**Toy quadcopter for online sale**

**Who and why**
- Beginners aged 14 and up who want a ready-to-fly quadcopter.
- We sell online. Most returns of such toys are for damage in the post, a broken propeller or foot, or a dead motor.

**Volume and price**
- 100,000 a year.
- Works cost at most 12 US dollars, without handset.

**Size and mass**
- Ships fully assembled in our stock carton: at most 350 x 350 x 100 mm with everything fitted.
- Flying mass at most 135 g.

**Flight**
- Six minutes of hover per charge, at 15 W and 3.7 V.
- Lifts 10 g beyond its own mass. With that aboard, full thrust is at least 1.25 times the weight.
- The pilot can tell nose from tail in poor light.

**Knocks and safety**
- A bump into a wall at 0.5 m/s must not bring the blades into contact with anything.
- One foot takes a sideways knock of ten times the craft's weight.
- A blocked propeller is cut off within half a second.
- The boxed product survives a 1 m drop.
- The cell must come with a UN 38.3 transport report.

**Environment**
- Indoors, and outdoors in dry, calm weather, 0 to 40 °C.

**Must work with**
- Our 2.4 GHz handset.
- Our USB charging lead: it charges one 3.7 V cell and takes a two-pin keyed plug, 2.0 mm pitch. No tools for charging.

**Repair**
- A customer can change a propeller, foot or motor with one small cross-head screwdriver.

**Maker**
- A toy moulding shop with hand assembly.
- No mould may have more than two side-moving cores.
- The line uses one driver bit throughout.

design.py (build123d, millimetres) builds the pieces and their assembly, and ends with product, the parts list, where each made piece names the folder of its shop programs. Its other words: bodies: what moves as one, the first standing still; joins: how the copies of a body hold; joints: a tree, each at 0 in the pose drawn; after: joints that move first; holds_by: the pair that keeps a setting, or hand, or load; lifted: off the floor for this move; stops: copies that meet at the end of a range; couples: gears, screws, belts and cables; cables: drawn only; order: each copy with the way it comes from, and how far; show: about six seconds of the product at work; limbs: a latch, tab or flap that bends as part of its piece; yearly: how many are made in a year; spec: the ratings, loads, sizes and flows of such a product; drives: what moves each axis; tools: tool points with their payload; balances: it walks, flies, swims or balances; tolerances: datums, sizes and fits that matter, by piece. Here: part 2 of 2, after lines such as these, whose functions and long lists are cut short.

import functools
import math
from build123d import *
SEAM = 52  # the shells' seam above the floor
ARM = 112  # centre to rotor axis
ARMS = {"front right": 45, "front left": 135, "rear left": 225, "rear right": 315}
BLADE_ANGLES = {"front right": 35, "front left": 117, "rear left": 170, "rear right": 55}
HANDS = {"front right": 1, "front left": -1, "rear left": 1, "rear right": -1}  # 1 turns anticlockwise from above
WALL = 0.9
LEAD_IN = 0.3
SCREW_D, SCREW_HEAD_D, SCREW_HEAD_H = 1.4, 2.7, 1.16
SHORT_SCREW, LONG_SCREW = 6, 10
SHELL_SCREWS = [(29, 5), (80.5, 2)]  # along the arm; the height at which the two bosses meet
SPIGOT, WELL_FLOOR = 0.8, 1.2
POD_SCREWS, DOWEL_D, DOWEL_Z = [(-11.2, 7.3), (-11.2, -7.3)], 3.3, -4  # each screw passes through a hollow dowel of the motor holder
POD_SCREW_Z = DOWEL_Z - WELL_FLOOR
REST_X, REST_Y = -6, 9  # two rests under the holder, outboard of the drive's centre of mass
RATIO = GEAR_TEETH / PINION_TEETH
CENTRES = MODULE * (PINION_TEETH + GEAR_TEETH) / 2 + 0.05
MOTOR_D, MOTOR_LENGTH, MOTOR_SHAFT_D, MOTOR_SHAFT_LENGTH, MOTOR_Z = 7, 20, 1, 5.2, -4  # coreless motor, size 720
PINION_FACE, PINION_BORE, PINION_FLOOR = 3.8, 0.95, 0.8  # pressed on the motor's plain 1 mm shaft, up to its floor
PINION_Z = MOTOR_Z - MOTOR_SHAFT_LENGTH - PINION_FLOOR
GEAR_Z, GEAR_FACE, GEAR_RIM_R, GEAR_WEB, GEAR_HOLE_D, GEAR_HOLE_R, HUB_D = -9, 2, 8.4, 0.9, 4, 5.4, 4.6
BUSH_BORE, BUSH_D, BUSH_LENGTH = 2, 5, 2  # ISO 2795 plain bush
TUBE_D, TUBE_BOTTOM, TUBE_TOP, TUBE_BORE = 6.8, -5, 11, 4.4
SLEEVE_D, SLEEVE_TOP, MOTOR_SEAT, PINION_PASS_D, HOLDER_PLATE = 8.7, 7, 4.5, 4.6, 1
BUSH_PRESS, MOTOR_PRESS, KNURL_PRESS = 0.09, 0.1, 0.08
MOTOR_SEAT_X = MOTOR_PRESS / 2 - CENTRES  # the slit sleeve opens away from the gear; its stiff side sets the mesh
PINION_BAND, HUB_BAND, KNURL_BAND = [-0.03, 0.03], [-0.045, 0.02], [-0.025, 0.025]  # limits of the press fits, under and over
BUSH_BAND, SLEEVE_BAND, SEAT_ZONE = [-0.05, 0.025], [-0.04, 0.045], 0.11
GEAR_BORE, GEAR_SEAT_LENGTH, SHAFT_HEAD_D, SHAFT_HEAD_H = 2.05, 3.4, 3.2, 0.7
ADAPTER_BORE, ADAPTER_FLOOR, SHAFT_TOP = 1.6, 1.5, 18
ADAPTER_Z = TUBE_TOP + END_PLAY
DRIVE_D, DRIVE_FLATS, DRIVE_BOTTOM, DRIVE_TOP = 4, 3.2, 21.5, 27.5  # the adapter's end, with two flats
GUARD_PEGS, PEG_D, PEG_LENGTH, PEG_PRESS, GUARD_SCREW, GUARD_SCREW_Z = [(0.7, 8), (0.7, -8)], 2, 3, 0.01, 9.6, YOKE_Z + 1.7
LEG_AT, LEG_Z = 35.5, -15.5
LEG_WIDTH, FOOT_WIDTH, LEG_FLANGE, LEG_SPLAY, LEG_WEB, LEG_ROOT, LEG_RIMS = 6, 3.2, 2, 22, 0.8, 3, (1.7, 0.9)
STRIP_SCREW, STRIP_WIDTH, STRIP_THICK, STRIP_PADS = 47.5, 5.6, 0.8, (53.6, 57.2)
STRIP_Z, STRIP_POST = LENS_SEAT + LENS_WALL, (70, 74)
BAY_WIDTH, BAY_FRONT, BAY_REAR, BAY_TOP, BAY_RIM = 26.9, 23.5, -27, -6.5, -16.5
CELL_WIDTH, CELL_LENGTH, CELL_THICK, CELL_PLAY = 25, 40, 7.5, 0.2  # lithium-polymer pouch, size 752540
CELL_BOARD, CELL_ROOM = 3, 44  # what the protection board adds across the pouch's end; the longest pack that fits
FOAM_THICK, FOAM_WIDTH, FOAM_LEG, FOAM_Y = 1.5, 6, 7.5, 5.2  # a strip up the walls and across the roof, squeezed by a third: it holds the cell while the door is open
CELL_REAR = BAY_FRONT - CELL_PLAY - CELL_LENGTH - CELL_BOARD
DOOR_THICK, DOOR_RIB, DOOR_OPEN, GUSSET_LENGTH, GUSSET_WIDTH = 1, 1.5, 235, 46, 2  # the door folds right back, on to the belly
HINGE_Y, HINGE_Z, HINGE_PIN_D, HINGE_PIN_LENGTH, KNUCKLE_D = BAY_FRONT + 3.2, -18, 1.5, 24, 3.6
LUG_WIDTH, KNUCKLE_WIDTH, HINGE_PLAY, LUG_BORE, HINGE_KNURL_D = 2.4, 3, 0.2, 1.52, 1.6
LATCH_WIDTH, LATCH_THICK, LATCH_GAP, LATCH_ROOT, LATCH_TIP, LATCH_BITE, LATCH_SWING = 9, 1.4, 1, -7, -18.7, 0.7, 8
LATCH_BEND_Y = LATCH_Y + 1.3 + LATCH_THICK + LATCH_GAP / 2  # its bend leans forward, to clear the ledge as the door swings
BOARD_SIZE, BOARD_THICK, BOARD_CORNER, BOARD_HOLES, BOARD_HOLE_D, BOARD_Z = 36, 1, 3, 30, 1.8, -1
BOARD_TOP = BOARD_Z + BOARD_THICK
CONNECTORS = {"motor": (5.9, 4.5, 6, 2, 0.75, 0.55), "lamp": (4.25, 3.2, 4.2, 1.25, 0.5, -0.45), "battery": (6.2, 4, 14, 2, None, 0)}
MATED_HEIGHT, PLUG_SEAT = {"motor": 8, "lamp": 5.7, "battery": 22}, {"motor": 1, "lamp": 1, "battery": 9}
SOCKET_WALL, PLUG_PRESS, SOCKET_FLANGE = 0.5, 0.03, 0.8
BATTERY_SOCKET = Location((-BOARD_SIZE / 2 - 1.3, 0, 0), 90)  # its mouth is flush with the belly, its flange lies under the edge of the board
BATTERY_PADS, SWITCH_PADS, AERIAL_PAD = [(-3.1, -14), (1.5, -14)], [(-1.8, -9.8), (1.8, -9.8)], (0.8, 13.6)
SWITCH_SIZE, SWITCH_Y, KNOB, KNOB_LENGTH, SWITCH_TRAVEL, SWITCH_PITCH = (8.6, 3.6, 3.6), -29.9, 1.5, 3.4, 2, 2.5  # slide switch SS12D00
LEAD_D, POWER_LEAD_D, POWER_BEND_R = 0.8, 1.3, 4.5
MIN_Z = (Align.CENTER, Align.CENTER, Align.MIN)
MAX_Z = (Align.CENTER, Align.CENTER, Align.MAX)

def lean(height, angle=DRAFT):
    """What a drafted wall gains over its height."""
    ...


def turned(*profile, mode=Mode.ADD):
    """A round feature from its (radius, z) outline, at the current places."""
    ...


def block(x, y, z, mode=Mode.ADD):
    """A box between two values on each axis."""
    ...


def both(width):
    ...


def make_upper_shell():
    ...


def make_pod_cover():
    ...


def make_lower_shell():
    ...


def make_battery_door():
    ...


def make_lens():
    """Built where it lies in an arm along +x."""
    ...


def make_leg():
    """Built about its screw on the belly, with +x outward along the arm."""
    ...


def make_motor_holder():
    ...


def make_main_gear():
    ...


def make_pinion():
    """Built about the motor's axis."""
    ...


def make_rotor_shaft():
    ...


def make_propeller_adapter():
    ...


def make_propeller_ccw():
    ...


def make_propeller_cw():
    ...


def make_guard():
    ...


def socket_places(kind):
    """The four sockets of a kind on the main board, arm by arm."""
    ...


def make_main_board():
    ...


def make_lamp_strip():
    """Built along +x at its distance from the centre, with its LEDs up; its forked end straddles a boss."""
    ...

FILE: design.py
# ---------------------------------------------------------------- bought parts

def make_screw(length):
    r, head_r = SCREW_D / 2, SCREW_HEAD_D / 2
    with BuildPart() as screw:
        turned((0, -length), (0.15, -length), (r, 0.8 * SCREW_D - length), (r, 0), (head_r, 0), (head_r, 0.67), (0.95, SCREW_HEAD_H), (0, SCREW_HEAD_H))
        with Locations((0, 0, SCREW_HEAD_H)), PolarLocations(0, 2, angular_range=180):
            Box(SCREW_D, 0.3, 0.6, align=MAX_Z, mode=Mode.SUBTRACT)
    return screw.part


def make_hinge_pin():
    r, knurl_r, edge = HINGE_PIN_D / 2, HINGE_KNURL_D / 2, 0.15
    knurl = HINGE_PIN_LENGTH - LUG_WIDTH
    with BuildPart() as pin:
        turned((0, 0), (r - edge, 0), (r, edge), (r, knurl), (knurl_r, knurl + edge), (knurl_r, HINGE_PIN_LENGTH - edge), (r - edge, HINGE_PIN_LENGTH), (0, HINGE_PIN_LENGTH))
    return pin.part


def make_bush():
    with BuildPart() as bush:
        Cylinder(BUSH_D / 2, BUSH_LENGTH, align=MIN_Z)
        Cylinder(BUSH_BORE / 2, BUSH_LENGTH, align=MIN_Z, mode=Mode.SUBTRACT)
        chamfer(bush.edges().filter_by(GeomType.CIRCLE), 0.2)
    return bush.part


def make_motor_can():
    with BuildPart() as can:
        Cylinder(MOTOR_D / 2, MOTOR_LENGTH, align=MIN_Z)
        chamfer(can.edges().filter_by(GeomType.CIRCLE), LEAD_IN)
        Cylinder(MOTOR_SHAFT_D / 2 + 0.02, MOTOR_LENGTH - 3, align=MIN_Z, mode=Mode.SUBTRACT)
    return can.part


def make_motor_rotor():
    r, top = MOTOR_SHAFT_D / 2, MOTOR_LENGTH - 3.05
    with BuildPart() as rotor:
        turned((0, -MOTOR_SHAFT_LENGTH), (r - 0.1, -MOTOR_SHAFT_LENGTH), (r, 0.1 - MOTOR_SHAFT_LENGTH), (r, top), (0, top))
    return rotor.part


def make_cell():
    with BuildPart() as cell:
        block(both(CELL_WIDTH), (CELL_REAR, CELL_REAR + CELL_BOARD + CELL_LENGTH), (0, CELL_THICK))
        fillet(cell.edges().filter_by(Axis.Y), 1.5)
        chamfer(cell.faces().sort_by(Axis.Y)[0].edges(), 0.6)  # the taped end over the protection board
    return cell.part


def make_foam_strip():
    """As it lies in the bay, with its adhesive face outward."""
    top, foot = BAY_WIDTH / 2, BAY_WIDTH / 2 + lean(FOAM_LEG)
    half = [(top, 0), (foot, -FOAM_LEG), (foot - FOAM_THICK, -FOAM_LEG), (top - FOAM_THICK, -FOAM_THICK)]
    with BuildPart() as foam:
        with BuildSketch(Plane.XZ):
            Polygon(*half[::-1], *((-x, z) for x, z in half), align=None)
        extrude(amount=FOAM_WIDTH / 2, both=True)
    return foam.part


def make_socket(kind):
    """A shrouded two-pin socket with a key slot, standing on z = 0: a header with its pins about the origin, or a flanged housing crimped on leads."""
    width, depth, height, pitch, drill, offset_y = CONNECTORS[kind]
    with BuildPart() as socket:
        with Locations((0, -offset_y)):
            Box(width, depth, height, align=MIN_Z)
            block(both(width - 2 * SOCKET_WALL), both(depth - 2 * SOCKET_WALL), (PLUG_SEAT[kind], height), Mode.SUBTRACT)
            block(both(1), (0, depth / 2), (PLUG_SEAT[kind] + 1, height), Mode.SUBTRACT)
        if drill:
            with GridLocations(pitch, 0, 2, 1):
                Cylinder(drill / 2 - 0.04, BOARD_THICK + 1, align=MAX_Z)
        else:
            Box(width + 2 * SOCKET_FLANGE, depth + 2 * SOCKET_FLANGE, SOCKET_FLANGE, align=MIN_Z)
    return socket.part


def make_plug(kind):
    width, depth, *_, offset_y = CONNECTORS[kind]
    seat, top = PLUG_SEAT[kind], MATED_HEIGHT[kind]
    with BuildPart() as plug, Locations((0, -offset_y)):
        block(both(width - 2 * SOCKET_WALL + PLUG_PRESS), both(depth - 2 * SOCKET_WALL + PLUG_PRESS), (seat, top))
        block(both(0.9), (0, depth / 2 - 0.05), (seat + 1.2, top))
        block(both(width - 0.4), both(depth - 0.4), (top - 0.8, top))
    return plug.part


def make_switch_body():
    depth = SWITCH_SIZE[1]
    with BuildPart() as body:
        Box(*SWITCH_SIZE)
        block(both(KNOB + SWITCH_TRAVEL), (-depth / 2, -depth / 2 + 0.4), both(KNOB + 0.1), Mode.SUBTRACT)
        block(both(KNOB + SWITCH_TRAVEL + 2), (-depth / 2 + 0.4, 0.4), both(KNOB + 0.7), Mode.SUBTRACT)
        with GridLocations(SWITCH_PITCH, 0, 3, 1):
            block(both(0.5), (depth / 2, depth / 2 + 2), both(0.3))
    return body.part


def make_switch_slider():
    depth = SWITCH_SIZE[1]
    with BuildPart() as slider:
        block(both(KNOB), (-depth / 2 - KNOB_LENGTH, 0), both(KNOB))
        block(both(KNOB + 2), (-depth / 2 + 0.45, 0.35), both(KNOB + 0.6))
    return slider.part


# ---------------------------------------------------------------- places

BODY = Pos(0, 0, SEAM)
FLIP = Rot(180, 0, 0)
ARM_PLACES = [BODY * Rot(0, 0, angle) for angle in ARMS.values()]
PODS = [arm * Pos(ARM, 0, 0) for arm in ARM_PLACES]
MOTORS = [pod * Pos(-CENTRES, 0, 0) for pod in PODS]
ROTORS = [pod * Rot(0, 0, BLADE_ANGLES[name] - ARMS[name]) for name, pod in zip(ARMS, PODS)]
ON_BOARD = BODY * Pos(0, 0, BOARD_TOP)
IN_BELLY = BODY * BATTERY_SOCKET * Pos(0, 0, BOARD_Z) * FLIP
CELL_Z = BAY_RIM + DOOR_RIB
UP, DOWN, OUT = (0, 0, 1), (0, 0, -1), (1, 0, 0)


def at(place, *point):
    return [round(v, 3) for v in (place * Pos(*point)).position]


def lead(place, colour, *way, d=LEAD_D):
    """A wire through (point, direction) pairs that are given in a place's coordinates."""
    turn = Location((0, 0, 0), place.orientation)
    return {"d": d, "finish": f"{colour} plastic", "through": [["frame", at(place, *p), at(turn, *Vector(v).normalized())] for p, v in way]}


def from_plug(kind, pin):
    """How a lead rises out of its plug and turns into its arm."""
    pitch = CONNECTORS[kind][3]
    x, y, z = at(Rot(0, 0, -ARMS["front right"]) * socket_places(kind)[0], (pin - 0.5) * pitch, 0, BOARD_TOP + MATED_HEIGHT[kind])
    return [((x, y, z), UP), ((x + 3, y, z + 3), OUT), ((SHELL_SCREWS[0][0], y, z + 2), (1, 0, -0.2))]


def motor_lead(arm, pin, colour):
    side, rise, top = pin - 0.5, ARM - CENTRES - 6.4, MOTOR_Z + MOTOR_LENGTH
    return lead(arm, colour, *from_plug("motor", pin), ((55, side - 4, 3.5), (1, 0, -0.1)), ((SHELL_SCREWS[1][0], side - 3.6, 2.5), OUT), ((rise - 3.5, side, 2.5), OUT),
                ((rise, side, 6), UP), ((rise, side, top), UP), ((rise + 2.7, side, top + 2.7), OUT), ((rise + 5.4, side, top), DOWN))


def lamp_lead(arm, pin, colour):
    return lead(arm, colour, *from_plug("lamp", pin), ((45, 2 + pin, 3 - 1.5 * pin), (1, -0.25, -0.3)), ((STRIP_PADS[1 - pin], 0, STRIP_Z + STRIP_THICK), DOWN))


def battery_pin(pin):
    """Where a pole of the battery connector lies in plan."""
    return at(BATTERY_SOCKET, (pin - 0.5) * CONNECTORS["battery"][3], 0, 0)[:2]


def socket_lead(pin, colour):
    """From the back of the battery socket over the board to its pad."""
    (x, y), (pad_x, pad_y), r = battery_pin(pin), BATTERY_PADS[pin], POWER_BEND_R
    return lead(BODY, colour, ((x, y, BOARD_Z), UP), ((x, y, 3), UP), ((x + r, y, 3 + r), OUT), ((pad_x - r, y, 3 + r), OUT),
                ((pad_x, pad_y + r, 3 + r), (0, -1, 0)), ((pad_x, pad_y, 3), DOWN), ((pad_x, pad_y, BOARD_TOP), DOWN), d=POWER_LEAD_D)


def cell_lead(pin, colour):
    """From the cell's end, out past the door's corner and along the belly, into the plug."""
    (x, y), start, r = battery_pin(pin), -8.6 + 1.6 * pin, POWER_BEND_R
    rear, low, end = CELL_REAR - r, BOARD_Z - MATED_HEIGHT["battery"] - r - 1.5 * pin, BOARD_Z - MATED_HEIGHT["battery"]
    return lead(BODY, colour, ((start, CELL_REAR, CELL_Z + 4), (0, -1, 0)), ((start, rear, CELL_Z + 4 - r), DOWN), ((start - 6, rear, low + 4), (-1, 0.1, -0.6)),
                ((x, -14, low), (0, 1, 0)), ((x, y - r, low), (0, 1, 0)), ((x, y, end), UP), d=POWER_LEAD_D)


def switch_lead(pin, colour):
    (x, y), end_x, end_y = SWITCH_PADS[pin], pin * SWITCH_PITCH, SWITCH_Y + SWITCH_SIZE[1] / 2 + 2
    return lead(BODY, colour, ((x, y, BOARD_TOP), UP), ((x + 1.4, y - 4.5, 4.5), (0.1, -1, 0)), ((end_x, end_y, 0), (0, -1, 0)))


def copies(name, count, first=1):
    return [f"{name}-{k}" for k in range(first, first + count)]


def handed(name, k):
    """The copy of a two-handed piece on arm k."""
    return f"{name} {'CCW' if list(HANDS.values())[k - 1] > 0 else 'CW'}-{(k + 1) // 2}"


def drive_steps(k):
    return [{"put": [f"Motor holder-{k}"]},
            {"put": [f"Bush-{2 * k - 1}"], "from": DOWN, "travel": 8}, {"put": [f"Bush-{2 * k}"], "from": UP, "travel": 8},
            {"group": f"shaft {k}", "steps": [{"put": [f"Rotor shaft-{k}"]}, {"put": [f"Main gear-{k}"], "from": UP, "travel": 32}]},
            {"put": [f"@shaft {k}"], "from": DOWN, "travel": 30},
            {"put": [f"Propeller adapter-{k}"], "from": UP, "travel": 12},
            {"group": f"motor {k}", "steps": [{"put": [handed("Motor can", k), handed("Motor rotor", k)]}, {"put": [f"Pinion-{k}"], "from": DOWN, "travel": 8}]},
            {"put": [f"@motor {k}"], "from": UP, "travel": 42}]


RED, WHITE = "#c01410 plastic", "white plastic"
NUMBERED = list(enumerate(ARMS, 1))
STRIPS = ["Front lamp strip-1", "Front lamp strip-2", "Rear lamp strip-1", "Rear lamp strip-2"]
SHORT, LONG = {"bought": f"TAPPING {SCREW_D}x{SHORT_SCREW}"}, {"bought": f"TAPPING {SCREW_D}x{LONG_SCREW}"}

if __name__ == "__main__":
    cover, lens, leg, holder, guard = make_pod_cover(), make_lens(), make_leg(), make_motor_holder(), make_guard()
    gear, pinion, shaft, bush, adapter = make_main_gear(), make_pinion(), make_rotor_shaft(), make_bush(), make_propeller_adapter()
    ccw, cw, strip, can, rotor = make_propeller_ccw(), make_propeller_cw(), make_lamp_strip(), make_motor_can(), make_motor_rotor()
    screw, long_screw = make_screw(SHORT_SCREW), make_screw(LONG_SCREW)
    sockets, plugs = ({kind: make(kind) for kind in CONNECTORS} for make in (make_socket, make_plug))
    assembly = Compound(children=[
        BODY * make_lower_shell(),  # Lower shell-1
        BODY * make_upper_shell(),  # Upper shell-1
        *[pod * cover for pod in PODS],  # Pod cover
        *[pod * guard for pod in PODS],  # Propeller guard
        *[arm * Pos(LEG_AT, 0, LEG_Z) * leg for arm in ARM_PLACES],  # Leg
        *[pod * holder for pod in PODS],  # Motor holder
        *[pod * Pos(0, 0, z) * bush for pod in PODS for z in (TUBE_BOTTOM, TUBE_TOP - BUSH_LENGTH)],  # Bush
        *[pod * shaft for pod in PODS],  # Rotor shaft
        *[pod * gear for pod in PODS],  # Main gear
        *[place * adapter for place in ROTORS],  # Propeller adapter
        *[place * ccw for place in ROTORS[::2]],  # Propeller CCW
        *[place * cw for place in ROTORS[1::2]],  # Propeller CW
        *[place * Pos(0, 0, MOTOR_Z) * can for place in MOTORS[::2]],  # Motor can CCW
        *[place * Pos(0, 0, MOTOR_Z) * can for place in MOTORS[1::2]],  # Motor can CW
        *[place * Pos(0, 0, MOTOR_Z) * rotor for place in MOTORS[::2]],  # Motor rotor CCW
        *[place * Pos(0, 0, MOTOR_Z) * rotor for place in MOTORS[1::2]],  # Motor rotor CW
        *[place * pinion for place in MOTORS],  # Pinion
        *[arm * lens for arm in ARM_PLACES],  # Lens
        *[arm * Pos(0, 0, STRIP_Z + STRIP_THICK) * FLIP * strip for arm in ARM_PLACES[:2]],  # Front lamp strip
        *[arm * Pos(0, 0, STRIP_Z + STRIP_THICK) * FLIP * strip for arm in ARM_PLACES[2:]],  # Rear lamp strip
        BODY * Pos(0, 0, BOARD_Z) * make_main_board(),  # Main board-1
        *[ON_BOARD * place * sockets["motor"] for place in socket_places("motor")],  # Motor socket
        *[ON_BOARD * place * plugs["motor"] for place in socket_places("motor")],  # Motor plug
        *[ON_BOARD * place * sockets["lamp"] for place in socket_places("lamp")],  # Lamp socket
        *[ON_BOARD * place * plugs["lamp"] for place in socket_places("lamp")],  # Lamp plug
        IN_BELLY * sockets["battery"],  # Battery socket-1
        IN_BELLY * plugs["battery"],  # Battery plug-1
        BODY * Pos(0, 0, CELL_Z) * make_cell(),  # Battery-1
        BODY * Pos(0, FOAM_Y, BAY_TOP) * make_foam_strip(),  # Foam strip-1
        BODY * make_battery_door(),  # Battery door-1
        BODY * Pos(-HINGE_PIN_LENGTH / 2, HINGE_Y, HINGE_Z) * Rot(0, 90, 0) * make_hinge_pin(),  # Hinge pin-1
        BODY * Pos(0, SWITCH_Y, 0) * make_switch_body(),  # Switch body-1
        BODY * Pos(-SWITCH_TRAVEL / 2, SWITCH_Y, 0) * make_switch_slider(),  # Switch slider-1
        *[arm * Pos(along, 0, meet - WELL_FLOOR) * FLIP * screw for along, meet in SHELL_SCREWS for arm in ARM_PLACES],  # Shell screw
        *[pod * Pos(x, y, POD_SCREW_Z) * FLIP * long_screw for pod in PODS for x, y in POD_SCREWS],  # Pod screw
        *[arm * Pos(LEG_AT, 0, LEG_Z - LEG_FLANGE) * FLIP * screw for arm in ARM_PLACES],  # Leg screw
        *[arm * Pos(STRIP_SCREW, 0, STRIP_Z + STRIP_THICK) * screw for arm in ARM_PLACES],  # Strip screw
        *[ON_BOARD * place * screw for place in GridLocations(BOARD_HOLES, BOARD_HOLES, 2, 2).local_locations],  # Board screw
        *[pod * Pos(GUARD_SCREW, 0, GUARD_SCREW_Z) * screw for pod in PODS],  # Guard screw
        *[place * Pos(0, 0, DRIVE_TOP + WELL_FLOOR) * screw for place in ROTORS],  # Propeller screw
    ])

product = {
    "name": "Toy quadcopter",
    "yearly": 100000,
    "pieces": {
        "Lower shell": {"folder": "lower_shell", "material": "ABS", "finish": RED},
        "Upper shell": {"folder": "upper_shell", "material": "ABS", "finish": RED},
        "Pod cover": {"folder": "pod_cover", "material": "ABS", "finish": RED},
        "Battery door": {"folder": "battery_door", "material": "ABS", "finish": RED},
        "Propeller guard": {"folder": "guard", "material": "PP", "finish": WHITE},
        "Leg": {"folder": "leg", "material": "PP", "finish": WHITE},
        "Propeller CCW": {"folder": "propeller_ccw", "material": "PP", "finish": WHITE},
        "Propeller CW": {"folder": "propeller_cw", "material": "PP", "finish": WHITE},
        "Propeller adapter": {"folder": "propeller_adapter", "material": "acetal (POM)", "finish": WHITE},
        "Motor holder": {"folder": "motor_holder", "material": "PA6", "finish": WHITE},
        "Main gear": {"folder": "main_gear", "material": "PA6", "finish": WHITE},
        "Pinion": {"folder": "pinion", "material": "acetal (POM)", "finish": WHITE},
        "Rotor shaft": {"folder": "rotor_shaft", "material": "stainless steel 420", "finish": "stainless steel"},
        "Lens": {"folder": "lens", "material": "PC", "finish": "clear"},
        "Main board": {"folder": "main_board", "material": "FR4"},
        "Front lamp strip": {"folder": "front_lamp_strip", "material": "FR4"},
        "Rear lamp strip": {"folder": "rear_lamp_strip", "material": "FR4"},
        # A motor is named for its propeller, and itself turns the other way. Its winding's mass is counted with the can
        **{f"Motor {part} {hand}": {"bought": f"coreless DC motor 720, 7 x 20 mm, 3.7 V 6 W, 50000 rpm, {leads} leads", "material": "steel", "finish": "nickel", "grams": grams}
           for hand, leads in (("CW", "red and blue"), ("CCW", "black and white")) for part, grams in (("can", 4.9), ("rotor", 0.1))},
        "Bush": {"bought": f"sintered bronze bush ISO 2795, {BUSH_BORE} x {BUSH_D} x {BUSH_LENGTH}, sized and oil-impregnated", "material": "sintered bronze", "finish": "bronze", "grams": 0.21},
        "Battery": {"bought": "lithium-polymer pouch cell 752540, 7.5 x 25 x 43 mm as a pack, 3.7 V 500 mAh 25C, with protection board, PTC fuse and thermistor", "material": "aluminium", "finish": "silver", "grams": 14},
        "Foam strip": {"bought": "self-adhesive EVA foam tape 6 x 1.5, cut to length", "material": "foam", "finish": "black foam", "grams": 0.03},
        "Battery socket": {"bought": "flanged socket crimped on leads, 2 pins, 2.0 mm pitch, keyed, 9 A", "material": "PA6", "finish": WHITE, "grams": 0.35},
        "Battery plug": {"bought": "plug crimped on leads, 2 pins, 2.0 mm pitch, keyed, 9 A", "material": "PA6", "finish": WHITE, "grams": 0.25},
        "Motor socket": {"bought": "header JST B2B-PH-K, 2 pins, 2 A", "material": "PA6", "finish": WHITE, "grams": 0.12},
        "Motor plug": {"bought": "plug JST PHR-2, 2 pins, 2 A", "material": "PA6", "finish": WHITE, "grams": 0.1},
        "Lamp socket": {"bought": "header Molex PicoBlade 53047-0210, 2 pins, 1 A", "material": "PA6", "finish": WHITE, "grams": 0.06},
        "Lamp plug": {"bought": "plug Molex PicoBlade 51021-0200, 2 pins, 1 A", "material": "PA6", "finish": WHITE, "grams": 0.04},
        "Switch body": {"bought": "slide switch SS12D00, 0.5 A, with detent", "material": "steel", "finish": "nickel", "grams": 0.2},
        "Switch slider": {"bought": "slide switch SS12D00, 0.5 A, with detent", "material": "PA6", "finish": "black plastic", "grams": 0.05},
        "Hinge pin": {"bought": f"knurled pin {HINGE_PIN_D} x {HINGE_PIN_LENGTH}, straight knurl {HINGE_KNURL_D} at one end", "material": "steel", "finish": "nickel", "grams": 0.34},
        "Shell screw": SHORT, "Pod screw": LONG, "Leg screw": SHORT, "Strip screw": SHORT, "Board screw": SHORT, "Guard screw": SHORT, "Propeller screw": SHORT,
    },
    "bodies": {
        "frame": ["Lower shell-1"],
        **{f"{name} rotor": [f"Rotor shaft-{k}", f"Main gear-{k}", f"Propeller adapter-{k}", handed("Propeller", k), f"Propeller screw-{k}"] for k, name in NUMBERED},
        **{f"{name} armature": [handed("Motor rotor", k), f"Pinion-{k}"] for k, name in NUMBERED},
        "door": ["Battery door-1"],
        "slider": ["Switch slider-1"],
    },
    "joins": [
        *[join for k, _ in NUMBERED for join in (
            [f"Bush-{2 * k - 1}", f"Motor holder-{k}", "press"], [f"Bush-{2 * k}", f"Motor holder-{k}", "press"], [handed("Motor can", k), f"Motor holder-{k}", "press"],
            [f"Pinion-{k}", handed("Motor rotor", k), "press"], [f"Main gear-{k}", f"Rotor shaft-{k}", "press"], [f"Propeller adapter-{k}", f"Rotor shaft-{k}", "press"],
            [f"Propeller guard-{k}", f"Pod cover-{k}", "press"], [f"Lens-{k}", "Lower shell-1", "press"], [f"Motor socket-{k}", "Main board-1", "solder"], [f"Lamp socket-{k}", "Main board-1", "solder"],
            [f"Motor plug-{k}", f"Motor socket-{k}", "press"], [f"Lamp plug-{k}", f"Lamp socket-{k}", "press"])],
        ["Hinge pin-1", "Lower shell-1", "press"], ["Foam strip-1", "Lower shell-1", "glue"],
        ["Foam strip-1", "Battery-1", "clamp"],  # the strip's two legs are soft jaws, and hold the cell by friction
        ["Battery plug-1", "Battery socket-1", "press"],  # all plugs hold by their contacts and friction locks
    ],
    "joints": [
        *[{"name": name, "type": "hinge", "on": "frame", "moves": f"{name} rotor", "at": at(PODS[k - 1], 0, 0, 0), "axis": UP} for k, name in NUMBERED],
        *[{"name": f"{name} motor", "type": "hinge", "on": "frame", "moves": f"{name} armature", "at": at(MOTORS[k - 1], 0, 0, 0), "axis": UP} for k, name in NUMBERED],
        {"name": "door", "type": "hinge", "on": "frame", "moves": "door", "at": at(BODY, 0, HINGE_Y, HINGE_Z), "axis": OUT, "range": [0, DOOR_OPEN],
         "after": {"latch": LATCH_SWING}, "holds_by": ["Battery door-1", "Lower shell-1"], "lifted": True},
        {"name": "switch", "type": "slide", "on": "frame", "moves": "slider", "at": at(BODY, 0, SWITCH_Y, 0), "axis": OUT, "range": [0, SWITCH_TRAVEL],
         "holds_by": ["Switch slider-1", "Switch body-1"]},
    ],
    "limbs": [{"name": "latch", "of": "Battery door-1", "box": [[-LATCH_WIDTH / 2 - 0.5, BAY_REAR - 0.5, LATCH_TIP - 0.5], [LATCH_WIDTH / 2 + 0.5, LATCH_BEND_Y, LATCH_ROOT]],
               "at": at(BODY, 0, LATCH_BEND_Y - (LATCH_GAP + LATCH_THICK) / 2, LATCH_ROOT), "axis": OUT, "range": [0, LATCH_SWING]}],
    "stops": [{"joint": "door", "at": 0, "between": ["Battery door-1", "Lower shell-1"]}, {"joint": "door", "at": DOOR_OPEN, "between": ["Battery door-1", "Lower shell-1"]},
              {"joint": "switch", "at": 0, "between": ["Switch slider-1", "Switch body-1"]}, {"joint": "switch", "at": SWITCH_TRAVEL, "between": ["Switch slider-1", "Switch body-1"]}],
    "couples": [{"follows": f"{name} motor", "drive": name, "ratio": -RATIO, "between": [f"Pinion-{k}", f"Main gear-{k}"]} for k, name in NUMBERED],
    # Each motor gives 1 mN m at 36,600 rpm and 1.6 A; through 6 : 1 that is 5.5 mN m at 6,100 rpm, and 46 g of thrust. Hover takes 3.5 mN m at 4,850 rpm.
    # The peak is at 2 A, where the controller limits each motor by its shunt (the 0.62 ohm winding alone would stall at 6 A).
    "drives": [{"joint": name, "by": [handed("Motor can", k), handed("Motor rotor", k)], "rated": 0.0055, "peak": 0.007, "speed": 36600, "brake": False} for k, name in NUMBERED],
    "tools": [{"on": "Lower shell-1", "at": at(BODY, 0, BAY_FRONT + WALL / 2, BAY_RIM), "payload_kg": 0.01}],
    "balances": True,
    # VBAT: the cell, 3.7 V, 4 A in hover, 6.5 A at full power and 8.2 A with all motors at their limit, through the battery plug and socket and two 1.3 mm leads to J1. It feeds the motors and the lamps.
    # VSW: VBAT through the slide switch (two leads to its pads), 40 mA. It feeds the regulator; switched off, the gates fall and all motors and lamps stop.
    # +3V0: regulator U1, 40 mA of its 300, for controller U2, gyro and accelerometer U3, radio U4 (with the wire aerial) and barometer U5, all on the main board.
    # Motors: MOSFETs Q1 to Q4 (15 A each, with 2 A flyback diodes D1 to D4), sockets J2 to J5 (2 A), a pair of leads in each arm; 1.6 A each at full power.
    # Shunts R15 to R18 (20 milliohm) go to four analogue inputs of U2, which cuts a motor's duty back at 2 A and stops all four if one stays there for 0.3 s.
    # Lamp strips: Q5, sockets J6 to J9, a pair of leads in each arm; 25 mA each. There are no brakes, encoders or fans.
    "cables": [
        *[motor_lead(arm, pin, colour) for arm, hand in zip(ARM_PLACES, HANDS.values()) for pin, colour in enumerate(("white", "black") if hand > 0 else ("red", "blue"))],
        *[lamp_lead(arm, pin, colour) for arm in ARM_PLACES for pin, colour in enumerate(("yellow", "white"))],
        *[wire(pin, colour) for wire in (socket_lead, cell_lead, switch_lead) for pin, colour in enumerate(("red", "black"))],
        # The aerial: a quarter wave of wire, whose end is free.
        lead(BODY, "black", ((*AERIAL_PAD, BOARD_TOP), UP), ((AERIAL_PAD[0], AERIAL_PAD[1] + 4, 4), (0, 1, 0)), ((-6, 25, 4), (-1, 0.5, 0)), ((-18, 29, 3), (-1, 0.5, 0))),
    ],
    "order": [
        {"put": ["Lower shell-1"]},
        {"put": copies("Lens", 4), "from": UP, "travel": 22},
        {"put": STRIPS, "from": UP, "travel": 15},
        {"put": copies("Strip screw", 4), "from": UP, "travel": 20},
        # Socket and switch are soldered to the board's leads and tested with it on the bench; all three go in from above.
        {"put": ["Battery socket-1"], "from": UP, "travel": 22},
        {"put": ["Switch body-1", "Switch slider-1"], "from": UP, "travel": 10},
        {"group": "board", "steps": [{"put": ["Main board-1"]}, {"put": copies("Motor socket", 4) + copies("Lamp socket", 4), "from": UP, "travel": 5}]},
        {"put": ["@board"], "from": UP, "travel": 12},
        {"put": copies("Board screw", 4), "from": UP, "travel": 15},
        *[step for k, _ in NUMBERED for step in ({"group": f"drive {k}", "steps": drive_steps(k)}, {"put": [f"@drive {k}"], "from": UP, "travel": 20})],
        {"put": copies("Motor plug", 4) + copies("Lamp plug", 4), "from": UP, "travel": 10},
        {"put": copies("Pod cover", 4), "from": UP, "travel": 32},
        {"put": copies("Pod screw", 8), "from": DOWN, "travel": 25},
        {"put": ["Upper shell-1"], "from": UP, "travel": 32},
        {"put": copies("Shell screw", 8), "from": DOWN, "travel": 35},
        {"put": copies("Propeller guard", 4), "from": UP, "travel": 25},
        {"put": copies("Guard screw", 4), "from": UP, "travel": 25},
        {"put": [handed("Propeller", k) for k, _ in NUMBERED], "from": UP, "travel": 12},
        {"put": copies("Propeller screw", 4), "from": UP, "travel": 12},
        {"put": ["Foam strip-1"], "from": DOWN, "travel": 14},
        {"put": ["Battery-1"], "from": DOWN, "travel": 16},
        {"put": ["Battery plug-1"], "from": DOWN, "travel": 10},
        {"put": ["Battery door-1"], "from": DOWN, "travel": 20},
        {"put": ["Hinge pin-1"], "from": OUT, "travel": 26},
        {"put": copies("Leg", 4), "from": DOWN, "travel": 14},
        {"put": copies("Leg screw", 4), "from": DOWN, "travel": 12},
    ],
    "tolerances": {  # the drive's press fits grip at both limits, and the motor's seat is placed from the bushes' seats
        "Pinion": {"features": [{"at": [0, PINION_BORE / 2, PINION_Z + PINION_FACE / 2], "size": PINION_BAND}]},
        "Main gear": {"features": [{"at": [0, GEAR_BORE / 2, GEAR_Z + GEAR_FACE], "size": HUB_BAND}]},
        "Propeller adapter": {"features": [{"at": [0, ADAPTER_BORE / 2, (ADAPTER_Z + SHAFT_TOP) / 2], "size": HUB_BAND}]},
        "Rotor shaft": {"features": [{"at": [0, (bore + KNURL_PRESS) / 2, z], "size": KNURL_BAND} for bore, z in ((GEAR_BORE, GEAR_Z + GEAR_FACE), (ADAPTER_BORE, (ADAPTER_Z + SHAFT_TOP) / 2))]},
        "Motor holder": {"datums": [[REST_X, REST_Y, -HOLDER_PLATE], [0, (BUSH_D - BUSH_PRESS) / 2, TUBE_TOP - BUSH_LENGTH / 2], [POD_SCREWS[0][0], POD_SCREWS[0][1] + DOWEL_D / 2, DOWEL_Z / 2]],
                         "features": [*({"at": [0, (BUSH_D - BUSH_PRESS) / 2, z], "size": BUSH_BAND} for z in (TUBE_BOTTOM + 2 * LEAD_IN, TUBE_TOP - 2 * LEAD_IN)),
                                      {"at": [MOTOR_SEAT_X, (MOTOR_D - MOTOR_PRESS) / 2, MOTOR_Z + MOTOR_SEAT / 2], "size": SLEEVE_BAND, "position": SEAT_ZONE}]},
    },
    "show": [
        {"move": {"switch": SWITCH_TRAVEL}, "seconds": 0.6},
        {"light": True, "seconds": 0.6},
        {"move": {name: hand * 360 for name, hand in HANDS.items()}, "seconds": 1.3},
        {"move": {name: hand * 2520 for name, hand in HANDS.items()}, "seconds": 3.5, "steady": True},
    ],
    "spec": {"size": [310, 310, None], "grams": 105, "volts": 3.7, "watts": 15, "run_hours": 0.1},
}
